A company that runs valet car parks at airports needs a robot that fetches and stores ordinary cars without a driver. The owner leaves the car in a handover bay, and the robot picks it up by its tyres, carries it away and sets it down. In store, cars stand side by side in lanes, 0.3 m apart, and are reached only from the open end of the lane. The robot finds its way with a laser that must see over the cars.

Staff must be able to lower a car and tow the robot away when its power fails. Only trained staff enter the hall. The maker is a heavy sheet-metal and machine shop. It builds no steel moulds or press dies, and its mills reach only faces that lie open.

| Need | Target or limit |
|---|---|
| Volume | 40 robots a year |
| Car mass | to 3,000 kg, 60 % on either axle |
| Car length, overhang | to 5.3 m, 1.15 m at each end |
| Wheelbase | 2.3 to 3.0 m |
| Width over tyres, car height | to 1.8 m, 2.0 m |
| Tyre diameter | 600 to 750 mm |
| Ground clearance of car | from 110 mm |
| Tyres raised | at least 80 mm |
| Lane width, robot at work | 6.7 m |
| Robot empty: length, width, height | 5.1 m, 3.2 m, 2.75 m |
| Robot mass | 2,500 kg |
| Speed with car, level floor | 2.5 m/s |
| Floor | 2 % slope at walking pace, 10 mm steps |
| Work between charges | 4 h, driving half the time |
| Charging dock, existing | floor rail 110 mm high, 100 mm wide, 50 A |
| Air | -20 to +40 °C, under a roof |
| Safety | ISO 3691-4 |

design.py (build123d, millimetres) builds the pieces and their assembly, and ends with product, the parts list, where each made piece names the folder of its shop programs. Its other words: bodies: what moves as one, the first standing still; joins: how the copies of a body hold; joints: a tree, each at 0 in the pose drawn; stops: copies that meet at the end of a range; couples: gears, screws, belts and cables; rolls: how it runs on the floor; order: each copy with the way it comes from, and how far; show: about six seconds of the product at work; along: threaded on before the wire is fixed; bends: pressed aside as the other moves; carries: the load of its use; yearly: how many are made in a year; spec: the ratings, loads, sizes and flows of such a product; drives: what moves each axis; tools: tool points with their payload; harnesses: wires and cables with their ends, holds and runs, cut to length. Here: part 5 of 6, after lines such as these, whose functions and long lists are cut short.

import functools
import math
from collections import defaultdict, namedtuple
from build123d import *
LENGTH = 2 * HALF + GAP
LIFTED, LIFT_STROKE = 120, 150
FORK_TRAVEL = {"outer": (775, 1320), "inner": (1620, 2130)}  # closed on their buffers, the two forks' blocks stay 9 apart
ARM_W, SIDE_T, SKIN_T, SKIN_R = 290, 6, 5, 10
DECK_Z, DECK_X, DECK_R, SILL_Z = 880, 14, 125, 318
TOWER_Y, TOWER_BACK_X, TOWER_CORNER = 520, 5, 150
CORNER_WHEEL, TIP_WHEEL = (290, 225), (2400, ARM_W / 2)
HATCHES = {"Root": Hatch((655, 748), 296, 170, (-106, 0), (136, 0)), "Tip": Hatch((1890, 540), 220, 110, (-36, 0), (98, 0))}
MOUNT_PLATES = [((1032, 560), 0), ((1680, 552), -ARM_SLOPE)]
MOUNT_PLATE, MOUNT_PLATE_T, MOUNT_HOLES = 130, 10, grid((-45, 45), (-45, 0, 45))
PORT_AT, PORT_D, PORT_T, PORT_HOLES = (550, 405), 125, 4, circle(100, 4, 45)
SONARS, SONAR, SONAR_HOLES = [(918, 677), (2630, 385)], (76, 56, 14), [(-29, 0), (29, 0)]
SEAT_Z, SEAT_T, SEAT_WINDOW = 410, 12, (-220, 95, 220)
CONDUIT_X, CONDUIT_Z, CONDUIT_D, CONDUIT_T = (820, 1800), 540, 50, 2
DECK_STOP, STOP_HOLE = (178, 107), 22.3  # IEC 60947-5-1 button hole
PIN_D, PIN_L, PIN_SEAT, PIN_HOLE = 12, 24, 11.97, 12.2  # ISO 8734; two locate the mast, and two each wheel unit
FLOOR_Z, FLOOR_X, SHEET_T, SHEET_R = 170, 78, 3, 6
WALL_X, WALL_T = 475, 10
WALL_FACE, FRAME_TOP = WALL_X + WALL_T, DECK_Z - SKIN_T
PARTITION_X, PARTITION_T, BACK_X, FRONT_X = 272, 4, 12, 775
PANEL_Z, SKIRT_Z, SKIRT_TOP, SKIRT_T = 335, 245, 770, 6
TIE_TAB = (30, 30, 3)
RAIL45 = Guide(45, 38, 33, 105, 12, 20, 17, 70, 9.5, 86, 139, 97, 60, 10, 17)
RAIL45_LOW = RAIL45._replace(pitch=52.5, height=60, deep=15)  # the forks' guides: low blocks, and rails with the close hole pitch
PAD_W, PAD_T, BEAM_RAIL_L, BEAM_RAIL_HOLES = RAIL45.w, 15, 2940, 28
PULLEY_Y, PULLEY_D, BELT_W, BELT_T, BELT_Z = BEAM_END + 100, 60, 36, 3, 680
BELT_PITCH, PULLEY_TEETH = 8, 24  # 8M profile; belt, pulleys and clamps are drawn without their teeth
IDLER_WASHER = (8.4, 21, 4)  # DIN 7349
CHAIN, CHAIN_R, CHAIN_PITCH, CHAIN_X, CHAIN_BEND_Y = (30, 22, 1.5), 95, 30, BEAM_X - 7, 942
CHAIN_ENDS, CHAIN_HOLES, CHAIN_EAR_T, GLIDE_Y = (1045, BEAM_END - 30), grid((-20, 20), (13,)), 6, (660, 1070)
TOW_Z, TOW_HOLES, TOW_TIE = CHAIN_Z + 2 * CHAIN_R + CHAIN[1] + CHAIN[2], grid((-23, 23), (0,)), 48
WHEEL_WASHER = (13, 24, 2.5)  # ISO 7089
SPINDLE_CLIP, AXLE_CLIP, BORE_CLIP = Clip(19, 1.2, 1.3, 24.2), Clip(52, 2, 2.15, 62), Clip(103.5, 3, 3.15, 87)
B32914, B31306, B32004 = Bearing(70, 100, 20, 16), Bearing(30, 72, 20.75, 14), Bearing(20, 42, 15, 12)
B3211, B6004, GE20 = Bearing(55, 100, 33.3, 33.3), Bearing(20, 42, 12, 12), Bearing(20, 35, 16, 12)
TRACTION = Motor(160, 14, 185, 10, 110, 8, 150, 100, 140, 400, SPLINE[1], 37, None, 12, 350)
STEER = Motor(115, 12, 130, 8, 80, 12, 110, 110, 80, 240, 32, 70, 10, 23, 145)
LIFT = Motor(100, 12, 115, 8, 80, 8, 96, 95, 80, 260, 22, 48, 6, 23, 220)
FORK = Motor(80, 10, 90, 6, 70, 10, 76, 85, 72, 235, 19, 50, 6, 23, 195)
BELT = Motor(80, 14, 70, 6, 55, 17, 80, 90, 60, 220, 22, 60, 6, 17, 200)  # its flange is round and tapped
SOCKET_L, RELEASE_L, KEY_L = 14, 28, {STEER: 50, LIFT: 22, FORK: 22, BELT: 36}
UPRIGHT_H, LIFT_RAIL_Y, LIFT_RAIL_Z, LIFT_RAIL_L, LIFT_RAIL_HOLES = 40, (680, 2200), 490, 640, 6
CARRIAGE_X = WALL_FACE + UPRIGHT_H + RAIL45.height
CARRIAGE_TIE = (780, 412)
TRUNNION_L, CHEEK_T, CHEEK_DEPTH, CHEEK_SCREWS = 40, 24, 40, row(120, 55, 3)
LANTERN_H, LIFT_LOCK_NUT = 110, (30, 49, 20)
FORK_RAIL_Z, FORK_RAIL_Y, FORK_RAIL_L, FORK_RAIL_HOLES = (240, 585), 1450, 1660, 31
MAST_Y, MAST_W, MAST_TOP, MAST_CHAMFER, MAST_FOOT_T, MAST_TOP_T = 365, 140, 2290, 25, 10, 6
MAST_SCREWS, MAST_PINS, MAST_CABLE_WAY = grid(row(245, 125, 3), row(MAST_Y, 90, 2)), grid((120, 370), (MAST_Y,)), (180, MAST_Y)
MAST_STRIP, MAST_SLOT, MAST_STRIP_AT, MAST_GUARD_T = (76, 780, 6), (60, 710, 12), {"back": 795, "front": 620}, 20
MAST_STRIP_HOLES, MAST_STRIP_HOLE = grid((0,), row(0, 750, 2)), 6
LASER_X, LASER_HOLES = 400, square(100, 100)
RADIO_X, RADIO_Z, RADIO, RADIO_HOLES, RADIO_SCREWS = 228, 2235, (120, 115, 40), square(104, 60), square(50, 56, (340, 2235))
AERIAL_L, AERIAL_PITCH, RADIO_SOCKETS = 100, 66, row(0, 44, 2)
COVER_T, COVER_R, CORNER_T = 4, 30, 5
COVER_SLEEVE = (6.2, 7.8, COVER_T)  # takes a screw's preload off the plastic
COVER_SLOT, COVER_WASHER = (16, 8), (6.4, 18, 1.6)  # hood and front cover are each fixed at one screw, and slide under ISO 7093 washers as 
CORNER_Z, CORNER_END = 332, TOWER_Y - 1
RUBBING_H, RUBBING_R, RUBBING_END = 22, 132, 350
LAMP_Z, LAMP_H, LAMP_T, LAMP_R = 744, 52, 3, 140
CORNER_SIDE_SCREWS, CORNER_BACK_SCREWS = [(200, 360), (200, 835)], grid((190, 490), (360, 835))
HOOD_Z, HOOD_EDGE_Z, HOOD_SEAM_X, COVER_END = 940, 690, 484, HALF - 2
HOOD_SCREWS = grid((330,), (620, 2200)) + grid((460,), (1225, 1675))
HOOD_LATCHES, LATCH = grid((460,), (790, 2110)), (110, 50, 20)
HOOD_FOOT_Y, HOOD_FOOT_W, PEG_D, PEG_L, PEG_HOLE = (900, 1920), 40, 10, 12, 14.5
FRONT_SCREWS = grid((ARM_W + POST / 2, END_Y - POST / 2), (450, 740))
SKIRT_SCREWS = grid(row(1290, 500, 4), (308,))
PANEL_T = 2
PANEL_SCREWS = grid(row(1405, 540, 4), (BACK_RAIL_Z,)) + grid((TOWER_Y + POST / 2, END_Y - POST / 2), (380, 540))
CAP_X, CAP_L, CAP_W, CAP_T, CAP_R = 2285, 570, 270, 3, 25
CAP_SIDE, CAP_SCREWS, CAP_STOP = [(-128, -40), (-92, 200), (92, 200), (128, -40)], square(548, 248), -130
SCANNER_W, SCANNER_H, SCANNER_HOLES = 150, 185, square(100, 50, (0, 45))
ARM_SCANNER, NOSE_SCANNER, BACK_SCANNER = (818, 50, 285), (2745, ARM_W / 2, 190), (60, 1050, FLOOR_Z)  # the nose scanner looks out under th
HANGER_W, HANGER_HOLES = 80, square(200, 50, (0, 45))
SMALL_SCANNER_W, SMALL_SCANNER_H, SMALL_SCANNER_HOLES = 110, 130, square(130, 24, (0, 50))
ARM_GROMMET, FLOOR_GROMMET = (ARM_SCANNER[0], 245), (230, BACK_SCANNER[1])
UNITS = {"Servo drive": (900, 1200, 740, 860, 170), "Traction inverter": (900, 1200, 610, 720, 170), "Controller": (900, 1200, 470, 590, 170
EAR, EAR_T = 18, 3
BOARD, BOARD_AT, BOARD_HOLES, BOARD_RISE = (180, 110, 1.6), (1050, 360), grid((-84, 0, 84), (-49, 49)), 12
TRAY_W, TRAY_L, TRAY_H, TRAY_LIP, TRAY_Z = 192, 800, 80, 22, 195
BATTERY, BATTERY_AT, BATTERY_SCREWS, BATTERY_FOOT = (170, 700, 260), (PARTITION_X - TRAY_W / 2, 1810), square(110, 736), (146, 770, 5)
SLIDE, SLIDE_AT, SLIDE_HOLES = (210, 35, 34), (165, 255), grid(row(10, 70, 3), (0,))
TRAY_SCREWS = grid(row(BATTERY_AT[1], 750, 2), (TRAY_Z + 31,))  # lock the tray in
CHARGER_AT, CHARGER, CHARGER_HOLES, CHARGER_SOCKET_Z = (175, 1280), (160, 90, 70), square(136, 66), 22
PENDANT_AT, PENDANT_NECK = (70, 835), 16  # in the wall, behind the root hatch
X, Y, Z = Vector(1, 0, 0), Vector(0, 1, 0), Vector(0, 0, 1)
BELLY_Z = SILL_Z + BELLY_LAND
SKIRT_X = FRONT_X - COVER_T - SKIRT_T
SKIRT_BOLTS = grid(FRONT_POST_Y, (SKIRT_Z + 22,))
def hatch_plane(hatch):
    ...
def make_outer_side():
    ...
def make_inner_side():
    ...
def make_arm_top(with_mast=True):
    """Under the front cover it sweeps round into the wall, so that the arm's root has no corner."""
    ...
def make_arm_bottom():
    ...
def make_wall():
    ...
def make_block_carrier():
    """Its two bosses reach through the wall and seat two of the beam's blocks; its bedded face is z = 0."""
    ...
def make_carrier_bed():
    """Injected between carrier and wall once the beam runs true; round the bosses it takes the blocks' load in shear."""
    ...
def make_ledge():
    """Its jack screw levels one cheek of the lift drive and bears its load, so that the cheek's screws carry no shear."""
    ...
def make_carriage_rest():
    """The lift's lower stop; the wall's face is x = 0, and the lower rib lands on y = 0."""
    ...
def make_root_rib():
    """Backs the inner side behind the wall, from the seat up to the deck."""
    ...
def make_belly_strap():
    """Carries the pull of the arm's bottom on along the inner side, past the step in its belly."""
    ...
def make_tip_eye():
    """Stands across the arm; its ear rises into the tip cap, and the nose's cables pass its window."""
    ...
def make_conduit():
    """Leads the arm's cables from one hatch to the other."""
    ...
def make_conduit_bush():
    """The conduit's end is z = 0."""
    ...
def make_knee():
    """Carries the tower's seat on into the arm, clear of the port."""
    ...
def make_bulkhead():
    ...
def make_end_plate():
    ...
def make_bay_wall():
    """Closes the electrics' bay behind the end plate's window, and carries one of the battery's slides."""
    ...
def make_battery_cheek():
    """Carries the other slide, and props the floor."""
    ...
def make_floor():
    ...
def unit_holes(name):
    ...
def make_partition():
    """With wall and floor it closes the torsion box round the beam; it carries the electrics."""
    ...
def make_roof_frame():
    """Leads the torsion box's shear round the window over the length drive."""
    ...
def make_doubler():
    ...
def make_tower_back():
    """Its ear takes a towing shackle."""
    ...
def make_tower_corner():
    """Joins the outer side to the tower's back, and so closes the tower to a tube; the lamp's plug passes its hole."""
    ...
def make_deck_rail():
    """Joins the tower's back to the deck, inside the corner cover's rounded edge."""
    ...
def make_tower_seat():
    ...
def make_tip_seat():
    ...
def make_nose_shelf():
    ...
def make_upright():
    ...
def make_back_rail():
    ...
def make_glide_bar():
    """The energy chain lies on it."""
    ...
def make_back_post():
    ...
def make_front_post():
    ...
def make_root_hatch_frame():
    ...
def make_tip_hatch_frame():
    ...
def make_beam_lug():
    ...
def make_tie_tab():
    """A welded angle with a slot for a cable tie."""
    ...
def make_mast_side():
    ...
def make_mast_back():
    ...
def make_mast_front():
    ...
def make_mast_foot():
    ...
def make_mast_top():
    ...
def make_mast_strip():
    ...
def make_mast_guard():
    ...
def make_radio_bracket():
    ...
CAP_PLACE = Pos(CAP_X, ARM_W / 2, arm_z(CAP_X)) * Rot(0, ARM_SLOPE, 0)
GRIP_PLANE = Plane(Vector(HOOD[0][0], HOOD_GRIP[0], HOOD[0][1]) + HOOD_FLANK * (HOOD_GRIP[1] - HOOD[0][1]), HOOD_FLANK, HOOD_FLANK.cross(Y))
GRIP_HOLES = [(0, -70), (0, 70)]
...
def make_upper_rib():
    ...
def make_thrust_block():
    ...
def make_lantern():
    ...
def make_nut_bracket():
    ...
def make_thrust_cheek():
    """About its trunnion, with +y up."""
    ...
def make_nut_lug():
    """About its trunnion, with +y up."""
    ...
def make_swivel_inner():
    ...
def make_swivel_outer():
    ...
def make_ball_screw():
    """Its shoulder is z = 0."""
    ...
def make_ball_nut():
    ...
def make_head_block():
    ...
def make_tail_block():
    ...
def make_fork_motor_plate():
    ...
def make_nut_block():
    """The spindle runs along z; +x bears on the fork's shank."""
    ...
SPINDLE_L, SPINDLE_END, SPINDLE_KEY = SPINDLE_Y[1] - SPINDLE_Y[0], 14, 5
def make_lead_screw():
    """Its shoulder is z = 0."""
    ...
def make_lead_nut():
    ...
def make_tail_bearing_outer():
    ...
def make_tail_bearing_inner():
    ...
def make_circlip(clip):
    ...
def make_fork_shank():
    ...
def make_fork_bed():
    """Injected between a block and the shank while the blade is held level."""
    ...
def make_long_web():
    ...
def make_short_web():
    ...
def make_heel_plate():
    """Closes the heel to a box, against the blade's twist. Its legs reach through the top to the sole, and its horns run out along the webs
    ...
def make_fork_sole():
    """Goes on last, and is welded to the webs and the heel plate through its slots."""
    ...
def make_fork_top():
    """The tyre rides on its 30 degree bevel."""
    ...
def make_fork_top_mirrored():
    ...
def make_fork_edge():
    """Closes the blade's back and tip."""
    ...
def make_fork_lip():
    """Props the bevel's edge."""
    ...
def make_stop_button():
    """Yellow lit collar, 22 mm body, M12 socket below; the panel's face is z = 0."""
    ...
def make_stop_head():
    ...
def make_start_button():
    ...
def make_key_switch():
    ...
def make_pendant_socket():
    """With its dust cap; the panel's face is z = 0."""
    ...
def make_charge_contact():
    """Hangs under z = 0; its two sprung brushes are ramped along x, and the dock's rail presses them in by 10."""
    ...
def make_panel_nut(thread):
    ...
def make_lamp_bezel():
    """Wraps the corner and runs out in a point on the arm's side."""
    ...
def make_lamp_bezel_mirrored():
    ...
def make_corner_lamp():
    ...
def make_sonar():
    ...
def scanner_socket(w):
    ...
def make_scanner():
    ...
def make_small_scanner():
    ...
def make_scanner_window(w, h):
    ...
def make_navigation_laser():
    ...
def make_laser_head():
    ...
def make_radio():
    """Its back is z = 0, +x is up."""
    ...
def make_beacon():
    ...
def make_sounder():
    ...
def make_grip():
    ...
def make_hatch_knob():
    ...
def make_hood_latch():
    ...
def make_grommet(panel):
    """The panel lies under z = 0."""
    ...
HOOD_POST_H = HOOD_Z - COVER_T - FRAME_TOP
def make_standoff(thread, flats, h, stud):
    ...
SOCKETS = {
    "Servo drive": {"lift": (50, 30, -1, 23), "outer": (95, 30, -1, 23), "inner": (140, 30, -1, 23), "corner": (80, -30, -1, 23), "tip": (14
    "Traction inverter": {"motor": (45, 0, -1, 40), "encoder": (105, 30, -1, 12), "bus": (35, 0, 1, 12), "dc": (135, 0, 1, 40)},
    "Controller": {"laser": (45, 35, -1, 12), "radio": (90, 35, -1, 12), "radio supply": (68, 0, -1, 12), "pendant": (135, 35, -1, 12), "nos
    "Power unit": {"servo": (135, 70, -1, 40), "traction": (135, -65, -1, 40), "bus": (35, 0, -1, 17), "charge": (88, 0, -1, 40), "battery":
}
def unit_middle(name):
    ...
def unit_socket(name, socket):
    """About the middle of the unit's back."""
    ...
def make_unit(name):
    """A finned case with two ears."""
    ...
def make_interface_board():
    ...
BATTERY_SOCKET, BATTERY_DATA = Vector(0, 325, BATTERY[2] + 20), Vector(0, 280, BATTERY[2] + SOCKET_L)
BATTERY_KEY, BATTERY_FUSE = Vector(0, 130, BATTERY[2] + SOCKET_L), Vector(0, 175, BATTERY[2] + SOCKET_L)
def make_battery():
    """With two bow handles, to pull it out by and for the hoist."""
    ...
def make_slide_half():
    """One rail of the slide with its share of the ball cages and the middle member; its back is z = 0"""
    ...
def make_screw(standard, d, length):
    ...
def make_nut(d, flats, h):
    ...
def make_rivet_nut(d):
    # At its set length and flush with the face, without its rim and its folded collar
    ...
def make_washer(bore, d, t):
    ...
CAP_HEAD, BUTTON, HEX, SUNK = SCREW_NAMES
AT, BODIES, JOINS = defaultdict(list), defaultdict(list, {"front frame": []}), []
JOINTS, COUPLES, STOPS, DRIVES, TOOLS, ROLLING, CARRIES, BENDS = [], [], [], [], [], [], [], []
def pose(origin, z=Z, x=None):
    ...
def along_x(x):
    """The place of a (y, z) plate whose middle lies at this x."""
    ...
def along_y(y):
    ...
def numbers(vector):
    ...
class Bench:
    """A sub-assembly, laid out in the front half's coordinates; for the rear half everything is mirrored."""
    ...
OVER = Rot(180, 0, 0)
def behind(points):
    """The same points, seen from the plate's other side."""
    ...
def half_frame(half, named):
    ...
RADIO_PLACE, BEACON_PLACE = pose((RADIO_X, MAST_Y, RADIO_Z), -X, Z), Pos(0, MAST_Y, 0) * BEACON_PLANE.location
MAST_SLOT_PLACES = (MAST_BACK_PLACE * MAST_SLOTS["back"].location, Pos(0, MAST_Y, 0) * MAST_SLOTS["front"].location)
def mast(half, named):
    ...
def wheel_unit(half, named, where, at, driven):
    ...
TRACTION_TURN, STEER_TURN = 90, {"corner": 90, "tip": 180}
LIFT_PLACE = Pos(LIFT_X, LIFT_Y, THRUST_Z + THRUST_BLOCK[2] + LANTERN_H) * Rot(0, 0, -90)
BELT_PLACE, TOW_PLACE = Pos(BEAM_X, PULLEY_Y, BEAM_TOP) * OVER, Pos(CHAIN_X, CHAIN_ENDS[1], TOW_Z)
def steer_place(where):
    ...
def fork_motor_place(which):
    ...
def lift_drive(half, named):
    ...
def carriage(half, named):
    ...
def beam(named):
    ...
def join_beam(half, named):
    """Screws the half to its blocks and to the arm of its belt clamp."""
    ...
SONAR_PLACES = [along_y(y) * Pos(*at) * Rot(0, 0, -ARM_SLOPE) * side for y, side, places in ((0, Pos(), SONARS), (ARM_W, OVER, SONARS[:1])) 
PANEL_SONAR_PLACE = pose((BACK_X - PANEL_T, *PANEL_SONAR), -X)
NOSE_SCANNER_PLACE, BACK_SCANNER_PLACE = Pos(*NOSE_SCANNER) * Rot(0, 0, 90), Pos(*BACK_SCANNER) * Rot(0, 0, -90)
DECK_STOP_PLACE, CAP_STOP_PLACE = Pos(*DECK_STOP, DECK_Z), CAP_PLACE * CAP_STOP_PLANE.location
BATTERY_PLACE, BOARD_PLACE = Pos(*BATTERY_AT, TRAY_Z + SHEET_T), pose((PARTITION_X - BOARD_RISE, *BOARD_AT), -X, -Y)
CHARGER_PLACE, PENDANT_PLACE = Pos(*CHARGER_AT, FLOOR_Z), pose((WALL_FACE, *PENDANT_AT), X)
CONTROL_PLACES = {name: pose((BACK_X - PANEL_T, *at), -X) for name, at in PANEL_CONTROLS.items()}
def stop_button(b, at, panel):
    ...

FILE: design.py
def sensors(half, named):
    small = {"Small scanner": None, "Small scanner window": None}
    b = half.aside("arm scanner")
    named["arm scanner"], _ = b.unit({"Scanner": None, "Scanner window": None}, Pos(*ARM_SCANNER), None)
    b.put("Scanner hanger", Pos(*ARM_SCANNER), Z)
    b.screws(CAP_HEAD, 6, 12, Pos(*ARM_SCANNER) * Pos(0, 0, SHEET_T), SCANNER_HOLES)
    half.fit(b, -Z)
    half.screws(CAP_HEAD, 5, 8, Pos(*ARM_SCANNER[:2], BELLY_Z - SHEET_T) * OVER, behind(HANGER_HOLES))
    named["nose scanner"], _ = half.unit(small, NOSE_SCANNER_PLACE, -Z, 150)
    half.screws(CAP_HEAD, 5, 8, NOSE_SCANNER_PLACE * Pos(0, 0, -EAR_T) * OVER, behind(SMALL_SCANNER_HOLES))
    half.put("Plate grommet", Pos(*ARM_GROMMET, BELLY_Z + SKIN_T), -Z, 12)
    half.put("Grommet", Pos(*FLOOR_GROMMET, FLOOR_Z + SHEET_T), -Z, 10)
    if half.rear:
        named["back scanner"], _ = half.unit(small, BACK_SCANNER_PLACE, -X, 150)
        half.screws(CAP_HEAD, 5, 16, BACK_SCANNER_PLACE * Pos(0, 0, -EAR_T) * OVER, behind(SMALL_SCANNER_HOLES))
    for k, at in enumerate(SONAR_PLACES):
        named[f"sonar {k}"] = half.put("Sonar", at, Plane(at).z_dir, 40)
        half.screws(BUTTON, 5, 12, at * Pos(0, 0, 5), SONAR_HOLES)
    named["pendant"] = half.put("Pendant socket", PENDANT_PLACE)
    half.by_way_of(X * 35, X * 100 - Z * 85, -Y * 150)
    half.put("Lamp nut", PENDANT_PLACE * Pos(0, 0, -WALL_T) * OVER)
    half.by_way_of(X * (CORNER_WHEEL[0] - WALL_X), Y * (CORNER_WHEEL[1] - PENDANT_AT[0]), -Z * 600)
    named["deck stop"] = stop_button(half, DECK_STOP_PLACE, SKIN_T)
    half.by_way_of(-Z * 45, Vector(CORNER_WHEEL) - Vector(DECK_STOP), -Z * 600)
    named["sensors in"] = half.steps[-1]["put"][0]


def electrics(half, named):
    half.step([half.copy("Board post", BOARD_PLACE * Pos(*p, -BOARD_RISE)) for p in BOARD_HOLES], -X, 10)
    named["board"] = half.put("Interface board", BOARD_PLACE, -X)
    half.screws(CAP_HEAD, 3, 6, BOARD_PLACE * Pos(0, 0, BOARD[2]), BOARD_HOLES)
    for name in reversed(UNITS):
        named[name] = half.put(name, Pos(unit_middle(name)), Z, 450)
        half.screws(CAP_HEAD, 5, 14, along_x(PARTITION_X - EAR_T) * OVER, behind(unit_holes(name)))
    named["charger"] = half.put("Charge contact", CHARGER_PLACE, -Z, 40)
    half.screws(CAP_HEAD, 5, 16, CHARGER_PLACE * Pos(0, 0, -EAR_T) * OVER, CHARGER_HOLES)

    # With the back panel off and its two screws out, the tray rolls out to its stops, where a hoist reaches the battery; it is drawn locked in
    ends = [pose((SLIDE_AT[0], BATTERY_AT[1] + side * TRAY_L / 2, SLIDE_AT[1]), Y * side) for side in (-1, 1)]
    for at in ends:
        half.step([half.copy("Moving slide", at), half.copy("Fixed slide", at * Pos(0, 0, SLIDE[2]) * OVER)], -X, 300)
        half.screws(BUTTON, 6, 10, at * Pos(0, 0, SLIDE[2] + SHEET_T), SLIDE_HOLES)
    b = half.aside("tray")
    b.rivet_nuts(8, b.put("Battery tray", Pos(*BATTERY_AT, TRAY_Z)), BATTERY_PLACE, BATTERY_SCREWS)
    half.fit(b, -X, 300)
    for at in ends:
        half.screws(BUTTON, 6, 10, at * Pos(0, 0, -SHEET_T) * OVER, SLIDE_HOLES)
    named["battery"] = half.put("Battery", BATTERY_PLACE)
    half.by_way_of(Z * (TRAY_LIP + 5), -X * 300)
    half.screws(CAP_HEAD, 8, 22, BATTERY_PLACE * Pos(0, 0, BATTERY_FOOT[2]), BATTERY_SCREWS)
    half.screws(BUTTON, 6, 16, along_x(PARTITION_X - SHEET_T) * OVER, behind(TRAY_SCREWS))


def covers(half, named):
    b = half.aside("corner")
    named["corner cover"] = b.put("Corner cover", Pos())
    out = Plane(LAMP_PLACE).x_dir
    b.put("Lamp bezel", LAMP_PLACE, out, 40)
    named["lamp"] = b.put("Corner lamp", LAMP_PLACE, out, 50)
    b.put("Lamp nut", LAMP_PLACE * pose((LAMP_R - CORNER_T - 0.5, 0, 0), -X, Z), -out, 40)
    half.fit(b, out, 200)
    half.screws(BUTTON, 5, 12, along_y(-CORNER_T), CORNER_SIDE_SCREWS)
    half.screws(BUTTON, 5, 12, along_x(0) * OVER, behind(CORNER_BACK_SCREWS))
    half.put("Rubbing strip", Pos(0, 0, CORNER_Z - RUBBING_H / 2), out, 200, glue=named["corner plates"])

    b = half.aside("panel")
    b.put("Back panel", Pos())
    named["panel sonar"] = b.put("Sonar", PANEL_SONAR_PLACE, -X, 40)
    b.screws(BUTTON, 5, 16, PANEL_SONAR_PLACE * Pos(0, 0, 5), SONAR_HOLES)
    b.step([b.copy("Small nut", PANEL_SONAR_PLACE * Pos(*p, -PANEL_T) * OVER) for p in SONAR_HOLES], X, 12)
    for name, at in CONTROL_PLACES.items():
        named[name] = b.put(name, at, -X, 50)
        b.put("Button nut", at * Pos(0, 0, -PANEL_T) * OVER, X, 45)
    half.fit(b, -X)
    half.screws(BUTTON, 5, 12, along_x(BACK_X - PANEL_T) * OVER, behind(PANEL_SCREWS))

    half.step([half.copy("Hood post", Pos(*p, FRAME_TOP)) for p in HOOD_SCREWS + HOOD_LATCHES], Z, 20)
    b = half.aside("hood")
    hood = b.put("Hood", Pos())
    b.put("Hood seal", along_y(TOWER_Y + 20), -Z, glue=[hood])
    for y in HOOD_FOOT_Y:
        b.put("Hood foot", Pos(0, y, 0), X, 200, glue=[hood])
    b.put("Grip", GRIP_PLANE.location, GRIP_PLANE.z_dir, 20)
    b.screws(BUTTON, 5, 12, GRIP_PLANE.location * Pos(0, 0, -COVER_T) * OVER, GRIP_HOLES)
    half.fit(b, Z, 260)
    half.cover_screws(16, Pos(0, 0, HOOD_Z), HOOD_SCREWS)
    half.step([half.copy("Hood latch", Pos(*p, HOOD_Z)) for p in HOOD_LATCHES], Z, 20)

    half.put("Skirt", along_x(SKIRT_X + SKIRT_T / 2), X)
    half.screws(BUTTON, 6, 20, along_x(SKIRT_X + SKIRT_T), SKIRT_BOLTS)
    half.put("Front cover", Pos())
    half.by_way_of(X * 80, Y * 20, X * 240)
    half.cover_screws(25, along_x(FRONT_X), FRONT_SCREWS)
    half.cover_screws(12, along_x(FRONT_X), SKIRT_SCREWS)

    b = half.aside("cap")
    b.put("Tip cap", CAP_PLACE)
    named["cap stop"] = stop_button(b, CAP_STOP_PLACE, CAP_T)
    half.fit(b, Z, 150)
    half.screws(BUTTON, 5, 8, CAP_PLACE * Pos(0, 0, CAP_T), CAP_SCREWS)

    for name, hatch in HATCHES.items():
        face = along_y(0) * hatch_plane(hatch).location
        half.put(f"{name} hatch", face * Pos(0, 0, -SIDE_T / 2), -Y, 20)
        half.put("Hatch knob", face * Pos(*hatch.lock), -Y, 20)
        half.screws(BUTTON, 5, 12, face, [hatch.screw])
    for at, angle in MOUNT_PLATES:
        face = along_y(-MOUNT_PLATE_T) * Pos(*at) * Rot(0, 0, angle)
        half.put("Mount plate", face * Pos(0, 0, -MOUNT_PLATE_T / 2), -Y, 20)
        half.screws(BUTTON, 6, 16, face, MOUNT_HOLES)
    half.put("Port cover", along_y(-PORT_T / 2) * Pos(*PORT_AT), -Y, 20)
    half.screws(BUTTON, 6, 12, along_y(-PORT_T) * Pos(*PORT_AT), PORT_HOLES)
    if not half.rear:
        for face, piece, t in zip(MAST_SLOT_PLACES, ("Mast guard", "Mast strip"), (MAST_GUARD_T, MAST_STRIP[2])):
            half.put(piece, face * Pos(0, 0, t / 2), -Y, MAST_W)
            half.screws(BUTTON, 5, t + 10, face * Pos(0, 0, t), MAST_STRIP_HOLES)


# Tie tabs: the plate that carries it, its foot, the way it stands, the way the cable runs.
ARM_INSIDE, MAST_INSIDE = ARM_W - SIDE_T, MAST_Y + MAST_W / 2 - SHEET_T
TIES = {
    "nose": ("inner", (2440, ARM_INSIDE, 450), -Y, X),
    "tip": ("inner", (1920, ARM_INSIDE, CONDUIT_Z), -Y, -X),
    "root": ("inner", (700, ARM_INSIDE, CONDUIT_Z), -Y, -X),
    "side": ("outer", (260, SIDE_T, 480), Y, -X),
    "tower": ("back", (TOWER_BACK_X + SIDE_T, 185, 480), X, Y),
    "entry": ("partition", (PARTITION_X, 620, 470), -X, Y),
    "board": ("partition", (PARTITION_X, 850, BOARD_AT[1]), -X, Y),
    "low": ("partition", (PARTITION_X, 900, 260), -X, -Y),
    "head": ("mast", (255, MAST_INSIDE, 1930), -Y, -Z),
    "trunk": ("mast", (212, MAST_INSIDE, 1650), -Y, -Z),
    "foot": ("mast", (175, MAST_INSIDE, 1380), -Y, -Z),
    "mast entry": ("partition", (PARTITION_X, 620, 565), -X, Y),
    "carriage": (None, (CARRIAGE_X, CARRIAGE_TIE[0], CARRIAGE_TIE[1] + LIFTED), -X, Y),  # no tab: two holes in the plate
    "loop": ("wall", (WALL_FACE, 950, 830), X, -Y),
    "wall": ("wall", (WALL_FACE, 820, 835), X, -Y),
    "crossing": ("bulkhead", (370, TOWER_Y, 820), Y, -X),
    "hub": ("partition", (PARTITION_X, 1235, 340), -X, Y),
    "riser": ("partition", (PARTITION_X, 1318, 430), -X, Z),
    "beam": (None, (CHAIN_X, CHAIN_ENDS[1] + TOW_TIE, TOW_Z), -Z, Y),  # under the chain lug
    "chain": ("floor", (CHAIN_X, GLIDE_Y[1] + 20, FLOOR_Z + SHEET_T), Z, Y),
    "link": ("partition", (PARTITION_X, 1350, 355), -X, Z),
    "key": ("partition", (PARTITION_X, 1780, 520), -X, -Y),
    "pack": ("partition", (PARTITION_X, 2070, 650), -X, Z),
}

NAMED = {"front": {}, "rear": {}}
FRONT, REAR = HALVES = [Bench(name, f"{name} frame", name == "rear") for name in NAMED]
for half in HALVES:
    named = NAMED[half.name]
    half.fit(half_frame(half, named))
    if not half.rear:
        mast(half, named)
    sensors(half, named)
    wheel_unit(half, named, "corner", CORNER_WHEEL, True)
    wheel_unit(half, named, "tip", TIP_WHEEL, False)
    lift_drive(half, named)
BEAM_BENCH, DRIVE_PULLEY, BELT_COPY, CLAMPS = beam(NAMED)
FRONT.fit(BEAM_BENCH, Y, 1100)
FRONT.fit(REAR, Y, 1100)
REAR.steps = ORDER = FRONT.steps
for stage in (join_beam, carriage, electrics, covers):
    for half in HALVES:
        stage(half, NAMED[half.name])
# The halves are not wheels: each is clamped to one straight run of the belt
COUPLES[:0] = [{"follows": "drive pulley", "drive": "front length", "ratio": -360 / (PULLEY_TEETH * BELT_PITCH), "between": [DRIVE_PULLEY, CLAMPS[0]], "belt": BELT_COPY},
               {"follows": "rear length", "drive": "front length", "ratio": 1, "between": CLAMPS[::-1], "belt": BELT_COPY}]


# ======== Wiring
# Each half has its own supply; the two controllers share a safety network through the beam.
#   48 V, 90 A   battery with its 125 A fuse and main contactor > keyed SB175, 50 mm2 > power unit (a 63 A fuse for each drive, precharge, two contactors in series)
#   55 V, 50 A   the dock's charger > charge contact under the floor > M40, 16 mm2 > power unit (63 A fuse, charge contactor: the brushes are dead off the dock) > battery
#   48 V, 0.5 A  battery, ahead of its main contactor > 2 A fuse in its lid > M12 4-pole (250 V), 0.5 mm2 > key switch > coil of the main contactor: with the key out, only this fused lead is live
#   CAN, 5 V     battery's BMS > M12 8-pole, data only > power unit
#   48 V, 50 A   power unit > M40, 16 mm2 > traction inverter > 4 x 16 mm2 > traction motor; its encoder and brake on an M12 cable
#   48 V, 40 A   power unit > M40, 16 mm2 > servo drive > one hybrid cable (phases, brake, encoder) to each of lift (22 A), two forks and two steerings (17 A) and length (10 A)
#   24 V, 7 A    converter in the power unit > interface board > controller, logic and brakes of both drives; through a 2 A fuse to start button, lamps and sonars
#   24 V, 2.3 A  controller > scanners, navigation laser and pendant socket, each with its data on one M12 cable; the radio has a cable for each
#   3.3 V, 0.1 A on the interface board, for its processor and CAN transceiver
# Stop circuit: the safety controller sends two differently pulsed signals (TEST1, TEST2) through the two contacts of both buttons to its own inputs (STOP1, STOP2).
# It brakes both halves under control, then drops its safe outputs STO1 and STO2, which enable both drives and hold the two contactors; all spring brakes fall in.
# It reads the contactors' mirror contacts back on EDM, and restarts only on the start button. The board carries these nets as plain tracks.

COLLAR_PINS = ["+24VF", "COLLAR"]
BUS_PINS = ["+24V", "CANH", "CANL", "GND", "STO1", "STO2"]
HEADERS = {  # the nets on the board's headers, from pin 1
    "J1": ["+24V", "CANH", "CANL", "TEST1", "GND", "STO1", "STO2", "EDM"],
    "J2": ["+24V", "CANH", "CANL", "TEST1", "START", "TEST2", "GND", "STO1", "STO2", "EDM", "STOP1", "STOP2"],
    "J3": BUS_PINS,
    "J4": BUS_PINS,
    "J5": ["TEST1", "MID1", "TEST2", "MID2", *COLLAR_PINS],
    "J6": ["MID1", "STOP1", "MID2", "STOP2", *COLLAR_PINS],
    "J7": ["+24VF", "LAMP"],
    "J8": ["+24VF", "BEACON", "SOUNDER"],
    **{f"J{9 + k}": ["+24VF", f"SONAR{k}", "GND"] for k in range(4)},
    "J13": ["+24VF", "START"],
}
COLOURS = ["brown", "white", "blue", "black", "grey", "pink", "violet", "orange", "red", "yellow", "green", "white-blue"]
HYBRID = {BELT: ("4x1 hybrid servo robot cable", 10, 10), LIFT: ("4x4 hybrid servo robot cable", 14, 22), **dict.fromkeys((STEER, FORK), ("4x2.5 hybrid servo robot cable", 12.5, 17))}
DATA = ("8x0.25 screened data chain cable", 6.5, 1)
FREE_LENGTHS = {  # between ends and holds, run by run
    "front arm": [480, 545, 1260, 515, 285, 330, 245, 340, 365, 390, 760, 500, 270, 690, 695, 235, 245, 165, 160, 160, 160, 165, 190, 305, 905, 285],
    "rear arm": [480, 545, 1260, 515, 285, 330, 245, 340, 365, 390, 785, 500, 270, 690, 695, 260, 265, 165, 160, 160, 160, 165, 190, 305, 905, 265],
    "front corner steering": [560],
    "rear corner steering": [590],
    "front traction": [400],
    "front traction encoder and brake": [540],
    "rear traction": [400],
    "rear traction encoder and brake": [555],
    "front carriage": [311, 305, 775, 385, 132, 395, 370, 385, 405],
    "rear carriage": [311, 305, 775, 385, 132, 395, 375, 390, 410],
    "front control": [140, 170, 395, 165, 130, 145, 430, 145, 280],
    "front servo supply": [160],
    "front traction supply": [160],
    "front battery": [285],
    "front battery data": [165, 160],
    "front key switch": [180, 340],
    "front charge": [550],
    "front start button": [550],
    "front panel sonar": [270],
    "rear control": [140, 160, 395, 165, 130, 150, 430, 160, 280],
    "rear servo supply": [225],
    "rear traction supply": [220],
    "rear battery": [285],
    "rear battery data": [165, 160],
    "rear key switch": [180, 340],
    "rear charge": [550],
    "rear start button": [570],
    "rear panel sonar": [270],
    "mast": [385, 295, 285, 1030, 235, 390, 255, 255, 245, 240, 565],
    "back scanner": [250, 460],
    "beam": [853, 365, 245, 867, 365, 245, 395, 470, 3060],
}
HARNESSES = []

class Harness:
    """Written in the front half's coordinates, like a bench."""

    def __init__(self, name, half, after="Servo drive"):
        self.half, self.prefix = half, ""
        self.entry = {"name": name, "after": NAMED[half.name][after], "ends": {}, "holds": {}, "runs": [], "wires": [], "cables": []}
        self.lengths = iter(FREE_LENGTHS.get(name, ()))
        HARNESSES.append(self.entry)

    def plug(self, name, on, by, place, socket, angled=None):
        at = Plane(place * pose(*socket))
        self.entry["ends"][self.prefix + name] = {"on": NAMED[self.half.name][on], "by": by, "at": numbers(self.half.point(at.origin)), "out": numbers(self.half.way(at.z_dir)),
                                                  **({"exit": numbers(self.half.way(angled))} if angled else {})}
        return self.prefix + name

    def unit(self, unit, socket, pins=8):
        """The rear half's units hang the other way up."""
        size, (mouth, out) = SOCKETS[unit][socket][3], unit_socket(unit, socket)
        end = self.plug(f"{unit.lower()} {socket}", unit, f"M{size} {pins}" if size else "SB175", Pos(unit_middle(unit)), ((mouth.X, mouth.Y, -mouth.Z if self.half.rear else mouth.Z), out))
        return self.later(end, NAMED[self.half.name]["Servo drive"])

    def later(self, name, step):
        self.entry["ends" if name in self.entry["ends"] else "holds"][name]["after"] = step
        return name

    def header(self, ref):
        board = NAMED[self.half.name]["board"]
        self.entry["ends"][ref] = {"board": board, "ref": ref, "after": board, "keyed": "numbered label"}
        return ref

    def tie(self, name, bundle):
        host, foot, out, run = TIES[name]
        at = Vector(foot) + out * (TIE_TAB[0] * bool(host) + bundle / 2)
        self.entry["holds"][self.prefix + name] = {"tie": NAMED[self.half.name]["tie", name], "at": numbers(self.half.point(at)), "along": numbers(self.half.way(run))}
        return self.prefix + name

    def run(self, first, *rest, **how):
        via = [first]
        for stop in rest:
            if isinstance(via[-1], str):
                via.append(next(self.lengths, 0))
            via.append(stop if isinstance(stop, str) else numbers(self.half.point(stop)))
        self.entry["runs"].append({"via": via, **how})

    def cable(self, a, b, kind, d, amps):
        self.entry["cables"].append({"kind": kind, "d": d, "from": a, "to": b, "amps": amps})
        return a, b

    def servo(self, name, on, m, place, angled=None):
        return self.cable(self.plug(f"{name} motor", on, f"M{m.socket_d} 8", place, motor_socket(m), angled), self.unit("Servo drive", name), *HYBRID[m])

    def data(self, name, on, place, socket, angled=None):
        return self.cable(self.plug(on, on, "M12 8", place, socket, angled), self.unit("Controller", name), *DATA)

    def to_board(self, end, ref, mm2=0.25, amps=0.3):
        cores = [[net, str(pin), str(pin), COLOURS[pin - 1], amps if net in ("+24V", "GND") else 0.2] for pin, net in enumerate(HEADERS[ref], 1)]
        self.entry["cables"].append({"kind": f"{len(cores)}x{mm2} cable" + ", twisted pairs" * ("CANH" in HEADERS[ref]), "from": self.header(ref), "to": end, "cores": cores})
        return end

    def signal(self, on, ref, place, socket, angled=None):
        return self.to_board(self.plug(on, on, "M12 8" if len(HEADERS[ref]) > 4 else "M12 4", place, socket, angled), ref)

    def pair(self, a, b, mm2, amps):
        self.entry["wires"] += [[net, f"{a}.{pin}", f"{b}.{pin}", f"{mm2} mm2 flex {colour}", amps] for net, pin, colour in (("+48V", 1, "red"), ("0V", 2, "black"))]
        return a, b


def wire_arm(half):
    h, below = Harness(f"{half.name} arm", half, "sensors in"), ((0, 0, -40), -Z)
    motor, drive = h.servo("tip", "tip steering", STEER, Pos(*TIP_WHEEL) * steer_place("tip"))
    nose, nose_in = h.data("nose", "nose scanner", NOSE_SCANNER_PLACE, scanner_socket(SMALL_SCANNER_W), Z)
    arm, arm_in = h.data("arm", "arm scanner", Pos(*ARM_SCANNER), scanner_socket(SCANNER_W))
    pendant, pendant_in = h.data("pendant", "pendant", PENDANT_PLACE, ((0, 0, -30), -Z))
    near, far, bay = (h.signal(f"sonar {k}", f"J{9 + k}", at, ((0, 0, -24), -Z)) for k, at in enumerate(SONAR_PLACES))
    h.run(nose, (2630, 160, 390), (2570, 220, 442), h.tie("nose", 10))
    h.run("nose", h.tie("tip", 24), *[(x, ARM_INSIDE - CONDUIT_D / 2, CONDUIT_Z) for x in CONDUIT_X[::-1]], h.tie("root", 24), (480, 150, 520), h.tie("side", 24), (108, 96, 480), h.tie("tower", 24), cover="ties")
    h.run(far, (2625, 130, 405), (2570, 215, 445), "nose")
    h.run(h.later(motor, f"@{half.name} tip unit"), "tip")
    h.run(h.signal("cap stop", "J6", CAP_STOP_PLACE, below, -Plane(CAP_STOP_PLACE).x_dir), (2080, 190, 550), "tip")
    h.run(near, "root")
    h.run(arm, (*ARM_GROMMET, 300), (*ARM_GROMMET, 450), "root")
    h.run("tower", (70, 380, 560), (100, 517, 680), drive)
    h.run("tower", (75, 330, 480), (200, 517, 472), h.tie("entry", 20), h.tie("board", 21), cover="ties")
    h.run(h.signal("deck stop", "J5", DECK_STOP_PLACE, below), (190, 180, 670), (195, 330, 520), (215, 517, 480), "entry")
    h.run(h.signal("lamp", "J7", LAMP_PLACE, ((LAMP_R - 28, 0, 0), -X)), (170, 200, 670), (185, 330, 510), (210, 517, 485), "entry")
    for end in (nose_in, arm_in):
        h.run("entry", end)
    for ref in ("J5", "J6", "J7", "J9", "J10", "J11"):
        h.run("board", ref)
    h.run(bay, "root")
    h.run(pendant, (260, 75, 770), (195, 150, 640), (190, 330, 495), (205, 517, 490), "entry", pendant_in)


def wire_corner(half):
    at = Pos(*CORNER_WHEEL, SEAT_Z) * Rot(0, 0, TRACTION_TURN)
    h = Harness(f"{half.name} corner steering", half)
    h.run(*h.servo("corner", "corner steering", STEER, Pos(*CORNER_WHEEL) * steer_place("corner")))
    h = Harness(f"{half.name} traction", half)
    h.run(*h.cable(h.plug("motor", "traction", "M40 4", at, (TRACTION_POWER, X)), h.unit("Traction inverter", "motor", 4), "4x16 screened cable", 20.8, 50))
    h = Harness(f"{half.name} traction encoder and brake", half)
    motor, inverter = h.cable(h.plug("motor", "traction", "M12 8", at, motor_socket(TRACTION)), h.unit("Traction inverter", "encoder"), *DATA)
    h.run(motor, (225, 517, 725), inverter)


def wire_carriage(half):
    h = Harness(f"{half.name} carriage", half, "inner")
    forks = [h.servo(which, which, FORK, Pos(0, 0, LIFTED) * fork_motor_place(which)) for which in FORK_TRAVEL]
    lift = h.servo("lift", "lift", LIFT, LIFT_PLACE)
    for motor, _ in forks:
        h.run(motor, h.tie("carriage", 25))
    h.run("carriage", (560, 1020, 550), (540, 1170, 680), (532, 1060, 815), h.tie("loop", 28), cover="braid")
    h.run(lift[0], "loop", h.tie("wall", 28), (548, 680, 835), (480, 580, 822), h.tie("crossing", 28))
    for name in (lift[0], "loop", "wall", "crossing"):
        h.later(name, f"@{half.name} carriage")
    for _, drive in (lift, *forks):
        h.run("crossing", (273, 580, 818), drive)


def wire_cabinet(half):
    h = Harness(f"{half.name} control", half, "board")
    h.run(h.tie("hub", 17), h.tie("riser", 17), cover="ties")
    for ref, unit, mm2, amps in (("J1", "Power unit", 1, 7), ("J2", "Controller", 0.5, 3.4), ("J3", "Servo drive", 0.5, 1.5), ("J4", "Traction inverter", 0.5, 1.2)):
        h.run(ref, "hub")
        h.run("riser", h.to_board(h.unit(unit, "bus", max(8, len(HEADERS[ref]))), ref, mm2, amps))
    for name, unit, amps in (("servo", "Servo drive", 40), ("traction", "Traction inverter", 50)):
        h = Harness(f"{half.name} {name} supply", half)
        h.run(*h.pair(h.unit("Power unit", name, 2), h.unit(unit, "dc", 2), 16, amps))
    h = Harness(f"{half.name} battery", half, "battery")
    h.run(*h.pair(h.plug("battery", "battery", "SB175", BATTERY_PLACE, (BATTERY_SOCKET, Z)), h.unit("Power unit", "battery"), 50, 90))
    h = Harness(f"{half.name} battery data", half, "battery")
    battery, unit = h.cable(h.plug("battery", "battery", "M12 8", BATTERY_PLACE, (BATTERY_DATA, Z)), h.unit("Power unit", "pack"), *DATA)
    h.run(battery, h.tie("pack", 7), unit)
    h = Harness(f"{half.name} charge", half, "charger")
    h.run(*h.pair(h.plug("contact", "charger", "M40 2", CHARGER_PLACE, ((0, 0, CHARGER_SOCKET_Z), Z)), h.unit("Power unit", "charge", 2), 16, 50))


def wire_panel(half):
    below = ((0, 0, -40), -Z)
    h = Harness(f"{half.name} panel sonar", half, "board")
    h.run(h.signal("panel sonar", "J12", PANEL_SONAR_PLACE, ((0, 0, -24), -Z)), "J12")
    h = Harness(f"{half.name} start button", half, "board")
    h.run(h.signal("Start button", "J13", CONTROL_PLACES["Start button"], below, -Z), (70, 1200, 420), "J13")
    h = Harness(f"{half.name} key switch", half, "board")
    battery, switch = h.cable(h.plug("battery", "battery", "M12 4", BATTERY_PLACE, (BATTERY_KEY, Z), -Y), h.plug("switch", "Key switch", "M12 4", CONTROL_PLACES["Key switch"], below, -Y), "2x0.5 cable", 5, 0.5)
    h.run(h.later(battery, NAMED[half.name]["battery"]), h.tie("key", 5), (155, 1660, 500), switch)


def wire_mast():
    h, below = Harness("mast", FRONT, "mast welded"), ((0, 0, -SOCKET_L), -Z)
    laser, laser_in = h.data("laser", "laser", Pos(LASER_X, MAST_Y, MAST_TOP), below)
    data, supply = (((-RADIO[1] / 2 - SOCKET_L, y, 26), -X) for y in RADIO_SOCKETS)
    radio, radio_in = h.data("radio", "radio", RADIO_PLACE, data)
    feed, feed_in = h.cable(h.plug("radio supply", "radio", "M12 4", RADIO_PLACE, supply), h.unit("Controller", "radio supply", 4), "2x0.5 cable", 5, 0.25)
    h.run(laser, (350, 385, 2170), h.tie("head", 14), h.tie("trunk", 14), h.tie("foot", 14), (*MAST_CABLE_WAY, DECK_Z), (180, 390, 660), (200, 517, 575), h.tie("mast entry", 14), laser_in, cover="ties")
    h.run(h.signal("beacon", "J8", BEACON_PLACE, below, -Y), (370, 315, 2200), (320, 350, 2100), "head")
    for end in (radio, feed):
        h.run(end, (225, MAST_Y, 2084), (280, 380, 2040), "head")
    h.run(h.later("mast entry", "@front mast"), radio_in)
    h.run("mast entry", feed_in)
    h.run("mast entry", (110, 780, 480), (170, 920, 370), "J8")


def wire_back_scanner():
    h = Harness("back scanner", REAR)
    scanner, controller = h.data("back", "back scanner", BACK_SCANNER_PLACE, scanner_socket(SMALL_SCANNER_W))
    h.run(scanner, (*FLOOR_GROMMET, FLOOR_Z + 15), h.tie("low", 7), (180, 760, 380), controller)


def wire_beam():
    """The length motor's cable and the link between the halves; each end of the beam has an energy chain."""
    h = Harness("beam", FRONT, "beam built")
    motor, drive = h.servo("length", "length", BELT, BELT_PLACE, Y)
    links = []
    for half, bundle in zip(HALVES, (19, 10)):
        h.half, h.prefix = half, f"{half.name} "
        links.append(h.unit("Controller", "link"))
        h.run(h.tie("beam", bundle), h.tie("chain", bundle), chain=True)
        h.run(h.prefix + "chain", (273, 1225, 214), h.tie("link", bundle), links[-1])
        for name in ("chain", "link"):
            h.later(h.prefix + name, NAMED[half.name]["chain in"])
    h.half = FRONT
    h.cable(*links, *DATA)
    h.run(motor, (358, PULLEY_Y + 115, 350), (358, PULLEY_Y + 60, 305), (345, PULLEY_Y - 20, 365), "front beam")  # with slack to lift the motor out
    h.run("front link", (200, 1350, 600), drive)
    h.run("front beam", (310, PULLEY_Y, 370), (330, PULLEY_Y + 300, 275), (330, LENGTH - PULLEY_Y - 300, 275), "rear beam")


for wire in (wire_arm, wire_corner, wire_carriage, wire_cabinet, wire_panel):
    for half in HALVES:
        wire(half)
wire_mast()
wire_back_scanner()
wire_beam()


def each(joint, value):
    return {f"{name} {joint}": value for name in NAMED}


def steering(angle):
    return {**each("corner steering", angle), **each("tip steering", angle)}


def copies(name, piece):
    return [at * piece for at in AT[name]]


if __name__ == "__main__":
    assembly = Compound(children=[
        *copies("Wall", make_wall()),  # Wall
        *copies("Carriage rest", make_carriage_rest()),  # Carriage rest
        *copies("Ledge", make_ledge()),  # Ledge
        *copies("Knee", make_knee()),  # Knee
        *copies("Bulkhead", make_bulkhead()),  # Bulkhead
        *copies("End plate", make_end_plate()),  # End plate
        *copies("Floor", make_floor()),  # Floor
        *copies("Partition", make_partition()),  # Partition
        *copies("Partition mirrored", make_partition_mirrored()),  # Partition mirrored
        *copies("Doubler", make_doubler()),  # Doubler
        *copies("Tower back", make_tower_back()),  # Tower back
        *copies("Tower seat", make_tower_seat()),  # Tower seat
        *copies("Upright", make_upright()),  # Upright
        *copies("Back rail", make_back_rail()),  # Back rail
        *copies("Glide bar", make_glide_bar()),  # Glide bar
        *copies("Back post", make_back_post()),  # Back post
        *copies("Front post", make_front_post()),  # Front post
        *copies("Beam lug", make_beam_lug()),  # Beam lug
        *copies("Tie tab", make_tie_tab()),  # Tie tab
        *copies("Tower corner", make_tower_corner()),  # Tower corner
        *copies("Roof frame", make_roof_frame()),  # Roof frame
        *copies("Bay wall", make_bay_wall()),  # Bay wall
        *copies("Battery cheek", make_battery_cheek()),  # Battery cheek
        *copies("Outer side", make_outer_side()),  # Outer side
        *copies("Inner side", make_inner_side()),  # Inner side
        *copies("Arm top", make_arm_top()),  # Arm top
        *copies("Arm top mirrored", make_arm_top_mirrored()),  # Arm top mirrored
        *copies("Arm bottom", make_arm_bottom()),  # Arm bottom
        *copies("Arm bottom mirrored", make_arm_bottom_mirrored()),  # Arm bottom mirrored
        *copies("Tip seat", make_tip_seat()),  # Tip seat
        *copies("Nose shelf", make_nose_shelf()),  # Nose shelf
        *copies("Root hatch frame", make_root_hatch_frame()),  # Root hatch frame
        *copies("Tip hatch frame", make_tip_hatch_frame()),  # Tip hatch frame
        *copies("Deck rail", make_deck_rail()),  # Deck rail
        *copies("Root rib", make_root_rib()),  # Root rib
        *copies("Belly strap", make_belly_strap()),  # Belly strap
        *copies("Tip eye", make_tip_eye()),  # Tip eye
        *copies("Mast side", make_mast_side()),  # Mast side
        *copies("Mast back", make_mast_back()),  # Mast back
        *copies("Mast front", make_mast_front()),  # Mast front
        *copies("Mast foot", make_mast_foot()),  # Mast foot
        *copies("Mast top", make_mast_top()),  # Mast top
        *copies("Conduit", make_conduit()),  # Conduit
        *copies("Radio bracket", make_radio_bracket()),  # Radio bracket
        *copies("Scanner hanger", make_scanner_hanger()),  # Scanner hanger
        *copies("Battery tray", make_battery_tray()),  # Battery tray
        *copies("Beam", make_beam()),  # Beam
        *copies("Rail pad", make_rail_pad()),  # Rail pad
        *copies("Jack lug", make_jack_lug()),  # Jack lug
        *copies("Stop pad", make_stop_pad()),  # Stop pad
        *copies("Chain lug", make_chain_lug()),  # Chain lug
        *copies("Idler plate", make_idler_plate()),  # Idler plate
        *copies("Carriage plate", make_carriage_plate()),  # Carriage plate
        *copies("Carriage plate mirrored", make_carriage_plate_mirrored()),  # Carriage plate mirrored
        *copies("Lower rib", make_lower_rib()),  # Lower rib
        *copies("Upper rib", make_upper_rib()),  # Upper rib
        *copies("Wheel leg", make_wheel_leg()),  # Wheel leg
        *copies("Fork shank", make_fork_shank()),  # Fork shank
        *copies("Long web", make_long_web()),  # Long web
        *copies("Short web", make_short_web()),  # Short web
        *copies("Heel plate", make_heel_plate()),  # Heel plate
        *copies("Fork sole", make_fork_sole()),  # Fork sole
        *copies("Fork top", make_fork_top()),  # Fork top
        *copies("Fork top mirrored", make_fork_top_mirrored()),  # Fork top mirrored
        *copies("Fork edge", make_fork_edge()),  # Fork edge
        *copies("Fork lip", make_fork_lip()),  # Fork lip
        *copies("Module plate", make_module_plate()),  # Module plate
        *copies("Bearing flange", make_bearing_flange()),  # Bearing flange
        *copies("Thrust block", make_thrust_block()),  # Thrust block
        *copies("Nut bracket", make_nut_bracket()),  # Nut bracket
        *copies("Head block", make_head_block()),  # Head block
        *copies("Tail block", make_tail_block()),  # Tail block
        *copies("Nut block", make_nut_block()),  # Nut block
        *copies("Block carrier", make_block_carrier()),  # Block carrier
        *copies("Thrust cheek", make_thrust_cheek()),  # Thrust cheek
        *copies("Nut lug", make_nut_lug()),  # Nut lug
        *copies("Belt motor plate", make_belt_motor_plate()),  # Belt motor plate
        *copies("Turntable", make_turntable()),  # Turntable
        *copies("Steering pinion", make_steering_pinion()),  # Steering pinion
        *copies("Axle", make_axle()),  # Axle
        *copies("Drive axle", make_drive_axle()),  # Drive axle
        *copies("Gear cover", make_gear_cover()),  # Gear cover
        *copies("Flange shim", make_flange_shim()),  # Flange shim
        *copies("Rim", make_rim()),  # Rim
        *copies("Lantern", make_lantern()),  # Lantern
        *copies("Fork motor plate", make_fork_motor_plate()),  # Fork motor plate
        *copies("Short clamp arm", make_short_clamp_arm()),  # Short clamp arm
        *copies("Long clamp arm", make_long_clamp_arm()),  # Long clamp arm
        *copies("Back panel", make_back_panel()),  # Back panel
        *copies("Back panel mirrored", make_back_panel_mirrored()),  # Back panel mirrored
        *copies("Root hatch", make_root_hatch()),  # Root hatch
        *copies("Tip hatch", make_tip_hatch()),  # Tip hatch
        *copies("Skirt", make_skirt()),  # Skirt
        *copies("Mount plate", make_mount_plate()),  # Mount plate
        *copies("Port cover", make_port_cover()),  # Port cover
        *copies("Mast strip", make_mast_strip()),  # Mast strip
        *copies("Beam guard", make_beam_guard()),  # Beam guard
        *copies("Belt guard", make_belt_guard()),  # Belt guard
        *copies("Corner cover", make_corner_cover()),  # Corner cover
        *copies("Corner cover mirrored", make_corner_cover_mirrored()),  # Corner cover mirrored
        *copies("Hood", make_hood()),  # Hood
        *copies("Hood mirrored", make_hood_mirrored()),  # Hood mirrored
        *copies("Front cover", make_front_cover()),  # Front cover
        *copies("Front cover mirrored", make_front_cover_mirrored()),  # Front cover mirrored
        *copies("Tip cap", make_tip_cap()),  # Tip cap
        *copies("Hood foot", make_hood_foot()),  # Hood foot
        *copies("Mast guard", make_mast_guard()),  # Mast guard
        *copies("Lamp bezel", make_lamp_bezel()),  # Lamp bezel
        *copies("Lamp bezel mirrored", make_lamp_bezel_mirrored()),  # Lamp bezel mirrored
        *copies("Gear case", make_gear_case()),  # Gear case
        *copies("Hood seal", make_hood_seal()),  # Hood seal
        *copies("Interface board", make_interface_board()),  # Interface board
        *copies("Slewing outer ring", make_slewing_outer_ring()),  # Slewing outer ring
        *copies("Slewing inner ring", make_slewing_inner_ring()),  # Slewing inner ring
        *copies("Crown wheel", make_crown_wheel()),  # Crown wheel
        *copies("Side gear", make_side_gear()),  # Side gear
        *copies("Planet gear", make_planet_gear()),  # Planet gear
        *copies("Bevel pinion", make_bevel_pinion()),  # Bevel pinion
        *copies("Pinion cartridge", make_pinion_cartridge()),  # Pinion cartridge
        *copies("Spline sleeve", make_spline_sleeve()),  # Spline sleeve
        *copies("Case cup", make_cup(B32914)),  # Case cup
        *copies("Case cone", make_cone(B32914)),  # Case cone
        *copies("Lift cup", make_cup(B31306)),  # Lift cup
        *copies("Lift cone", make_cone(B31306)),  # Lift cone
        *copies("Spindle cup", make_cup(B32004)),  # Spindle cup
        *copies("Spindle cone", make_cone(B32004)),  # Spindle cone
        *copies("Wheel bearing outer", make_wheel_bearing_outer()),  # Wheel bearing outer
        *copies("Wheel bearing inner", make_wheel_bearing_inner()),  # Wheel bearing inner
        *copies("Swivel outer", make_swivel_outer()),  # Swivel outer
        *copies("Swivel inner", make_swivel_inner()),  # Swivel inner
        *copies("Tail bearing outer", make_tail_bearing_outer()),  # Tail bearing outer
        *copies("Tail bearing inner", make_tail_bearing_inner()),  # Tail bearing inner
        *copies("Circlip", make_circlip(SPINDLE_CLIP)),  # Circlip
        *copies("Axle circlip", make_circlip(AXLE_CLIP)),  # Axle circlip
        *copies("Bore circlip", make_circlip(BORE_CLIP)),  # Bore circlip
        *copies("V-ring", make_v_ring()),  # V-ring
        *copies("Grease nipple", make_grease_nipple()),  # Grease nipple
        *copies("Leg plug", make_leg_plug()),  # Leg plug
        *copies("Cartridge shim", make_cartridge_shim()),  # Cartridge shim
        *copies("Dowel", make_dowel()),  # Dowel
        *copies("Locating pin", make_pin(PIN_D, PIN_L)),  # Locating pin
        *copies("Trunnion", make_pin(GE20.bore, TRUNNION_L)),  # Trunnion
        *copies("Carrier bed", make_carrier_bed()),  # Carrier bed
        *copies("Fork bed", make_fork_bed()),  # Fork bed
        *copies("Rivet nut M5", make_rivet_nut(5)),  # Rivet nut M5
        *copies("Rivet nut M6", make_rivet_nut(6)),  # Rivet nut M6
        *copies("Rivet nut M8", make_rivet_nut(8)),  # Rivet nut M8
        *copies("Washer", make_washer(*IDLER_WASHER)),  # Washer
        *copies("Cover sleeve", make_washer(*COVER_SLEEVE)),  # Cover sleeve
        *copies("Cover washer", make_washer(*COVER_WASHER)),  # Cover washer
        *copies("Pinion washer", make_pinion_washer()),  # Pinion washer
        *copies("Tyre", make_tyre()),  # Tyre
        *copies("Traction motor", make_gearmotor(TRACTION)),  # Traction motor
        *copies("Traction output", make_output(TRACTION)),  # Traction output
        *copies("Steering motor", make_gearmotor(STEER)),  # Steering motor
        *copies("Steering output", make_output(STEER)),  # Steering output
        *copies("Lift motor", make_gearmotor(LIFT)),  # Lift motor
        *copies("Lift output", make_output(LIFT)),  # Lift output
        *copies("Fork motor", make_gearmotor(FORK)),  # Fork motor
        *copies("Fork output", make_output(FORK)),  # Fork output
        *copies("Belt motor", make_gearmotor(BELT)),  # Belt motor
        *copies("Belt output", make_output(BELT)),  # Belt output
        *copies("Lift coupling", make_coupling(55, 78, LIFT.shaft, LIFT.key, LIFT)),  # Lift coupling
        *copies("Fork coupling", make_coupling(40, 62, SPINDLE_END, SPINDLE_KEY, FORK)),  # Fork coupling
        *copies("Lift lock nut", make_lock_nut(*LIFT_LOCK_NUT)),  # Lift lock nut
        *copies("Spindle lock nut", make_lock_nut(20, 32, 6)),  # Spindle lock nut
        *copies("Ball screw", make_ball_screw()),  # Ball screw
        *copies("Ball nut", make_ball_nut()),  # Ball nut
        *copies("Lead screw", make_lead_screw()),  # Lead screw
        *copies("Lead nut", make_lead_nut()),  # Lead nut
        *copies("Beam rail", make_rail(RAIL45, BEAM_RAIL_L, BEAM_RAIL_HOLES)),  # Beam rail
        *copies("Lift rail", make_rail(RAIL45, LIFT_RAIL_L, LIFT_RAIL_HOLES)),  # Lift rail
        *copies("Large block", make_block(RAIL45)),  # Large block
        *copies("Fork rail", make_rail(RAIL45_LOW, FORK_RAIL_L, FORK_RAIL_HOLES)),  # Fork rail
        *copies("Fork block", make_block(RAIL45_LOW)),  # Fork block
        *copies("Buffer", make_buffer()),  # Buffer
        *copies("Drive pulley", make_drive_pulley()),  # Drive pulley
        *copies("Idler pulley", make_idler_pulley()),  # Idler pulley
        *copies("Idler hub", make_idler_hub()),  # Idler hub
        *copies("Belt", make_belt()),  # Belt
        *copies("Energy chain", make_energy_chain()),  # Energy chain
        *copies("Chain bracket", make_chain_bracket()),  # Chain bracket
        *copies("Belt clamp", make_belt_clamp()),  # Belt clamp
        *copies("Clamp plate", make_clamp_plate()),  # Clamp plate
        *copies("Stop button", make_stop_button()),  # Stop button
        *copies("Stop head", make_stop_head()),  # Stop head
        *copies("Start button", make_start_button()),  # Start button
        *copies("Key switch", make_key_switch()),  # Key switch
        *copies("Pendant socket", make_pendant_socket()),  # Pendant socket
        *copies("Charge contact", make_charge_contact()),  # Charge contact
        *copies("Button nut", make_panel_nut(22)),  # Button nut
        *copies("Lamp nut", make_panel_nut(LAMP_NECK)),  # Lamp nut
        *copies("Corner lamp", make_corner_lamp()),  # Corner lamp
        *copies("Sonar", make_sonar()),  # Sonar
        *copies("Scanner", make_scanner()),  # Scanner
        *copies("Scanner window", make_scanner_window(SCANNER_W, SCANNER_H)),  # Scanner window
        *copies("Small scanner", make_small_scanner()),  # Small scanner
        *copies("Small scanner window", make_scanner_window(SMALL_SCANNER_W, SMALL_SCANNER_H)),  # Small scanner window
        *copies("Navigation laser", make_navigation_laser()),  # Navigation laser
        *copies("Laser head", make_laser_head()),  # Laser head
        *copies("Radio", make_radio()),  # Radio
        *copies("Beacon", make_beacon()),  # Beacon
        *copies("Sounder", make_sounder()),  # Sounder
        *copies("Grip", make_grip()),  # Grip
        *copies("Hatch knob", make_hatch_knob()),  # Hatch knob
        *copies("Hood latch", make_hood_latch()),  # Hood latch
        *copies("Rubbing strip", make_rubbing_strip()),  # Rubbing strip
        *copies("Reflector", make_reflector()),  # Reflector
        *copies("Arch trim", make_arch_trim()),  # Arch trim
        *copies("Hood post", make_standoff(6, 13, HOOD_POST_H, 12)),  # Hood post
        *copies("Board post", make_standoff(3, 5.5, BOARD_RISE, 6)),  # Board post
        *copies("Grommet", make_grommet(SHEET_T)),  # Grommet

        *copies("Plate grommet", make_grommet(SKIN_T)),  # Plate grommet
        *copies("Conduit bush", make_conduit_bush()),  # Conduit bush
        *copies("Servo drive", make_unit("Servo drive")),  # Servo drive
        *copies("Traction inverter", make_unit("Traction inverter")),  # Traction inverter
        *copies("Controller", make_unit("Controller")),  # Controller
        *copies("Power unit", make_unit("Power unit")),  # Power unit
        *copies("Battery", make_battery()),  # Battery
        *copies("Fixed slide", make_slide_half()),  # Fixed slide
        *copies("Moving slide", make_slide_half()),  # Moving slide
        *copies("Small nut", make_nut(5, 8, 4.7)),  # Small nut
        *copies("Wheel washer", make_washer(*WHEEL_WASHER)),  # Wheel washer
        *copies("Cap screw M3x6", make_screw("ISO4762", 3, 6)),  # Cap screw M3x6
        *copies("Cap screw M5x8", make_screw("ISO4762", 5, 8)),  # Cap screw M5x8
        *copies("Cap screw M5x12", make_screw("ISO4762", 5, 12)),  # Cap screw M5x12
        *copies("Cap screw M5x14", make_screw("ISO4762", 5, 14)),  # Cap screw M5x14
        *copies("Cap screw M5x16", make_screw("ISO4762", 5, 16)),  # Cap screw M5x16
        *copies("Cap screw M5x35", make_screw("ISO4762", 5, 35)),  # Cap screw M5x35
        *copies("Cap screw M5x65", make_screw("ISO4762", 5, 65)),  # Cap screw M5x65
        *copies("Cap screw M6x12", make_screw("ISO4762", 6, 12)),  # Cap screw M6x12
        *copies("Cap screw M6x25", make_screw("ISO4762", 6, 25)),  # Cap screw M6x25
        *copies("Cap screw M6x30", make_screw("ISO4762", 6, 30)),  # Cap screw M6x30
        *copies("Cap screw M8x20", make_screw("ISO4762", 8, 20)),  # Cap screw M8x20
        *copies("Cap screw M8x22", make_screw("ISO4762", 8, 22)),  # Cap screw M8x22
        *copies("Cap screw M8x25", make_screw("ISO4762", 8, 25)),  # Cap screw M8x25
        *copies("Cap screw M8x30", make_screw("ISO4762", 8, 30)),  # Cap screw M8x30
        *copies("Cap screw M8x35", make_screw("ISO4762", 8, 35)),  # Cap screw M8x35
        *copies("Cap screw M8x50", make_screw("ISO4762", 8, 50)),  # Cap screw M8x50
        *copies("Cap screw M8x140", make_screw("ISO4762", 8, 140)),  # Cap screw M8x140
        *copies("Cap screw M10x16", make_screw("ISO4762", 10, 16)),  # Cap screw M10x16
        *copies("Cap screw M10x20", make_screw("ISO4762", 10, 20)),  # Cap screw M10x20
        *copies("Cap screw M10x30", make_screw("ISO4762", 10, 30)),  # Cap screw M10x30
        *copies("Cap screw M10x35", make_screw("ISO4762", 10, 35)),  # Cap screw M10x35
        *copies("Cap screw M12x30", make_screw("ISO4762", 12, 30)),  # Cap screw M12x30
        *copies("Cap screw M12x35", make_screw("ISO4762", 12, 35)),  # Cap screw M12x35
        *copies("Cap screw M12x40", make_screw("ISO4762", 12, 40)),  # Cap screw M12x40
        *copies("Cap screw M12x60", make_screw("ISO4762", 12, 60)),  # Cap screw M12x60
        *copies("Button screw M5x8", make_screw("ISO7380", 5, 8)),  # Button screw M5x8
        *copies("Button screw M5x12", make_screw("ISO7380", 5, 12)),  # Button screw M5x12
        *copies("Button screw M5x16", make_screw("ISO7380", 5, 16)),  # Button screw M5x16
        *copies("Button screw M5x30", make_screw("ISO7380", 5, 30)),  # Button screw M5x30
        *copies("Button screw M6x10", make_screw("ISO7380", 6, 10)),  # Button screw M6x10
        *copies("Button screw M6x12", make_screw("ISO7380", 6, 12)),  # Button screw M6x12
        *copies("Button screw M6x16", make_screw("ISO7380", 6, 16)),  # Button screw M6x16
        *copies("Button screw M6x20", make_screw("ISO7380", 6, 20)),  # Button screw M6x20
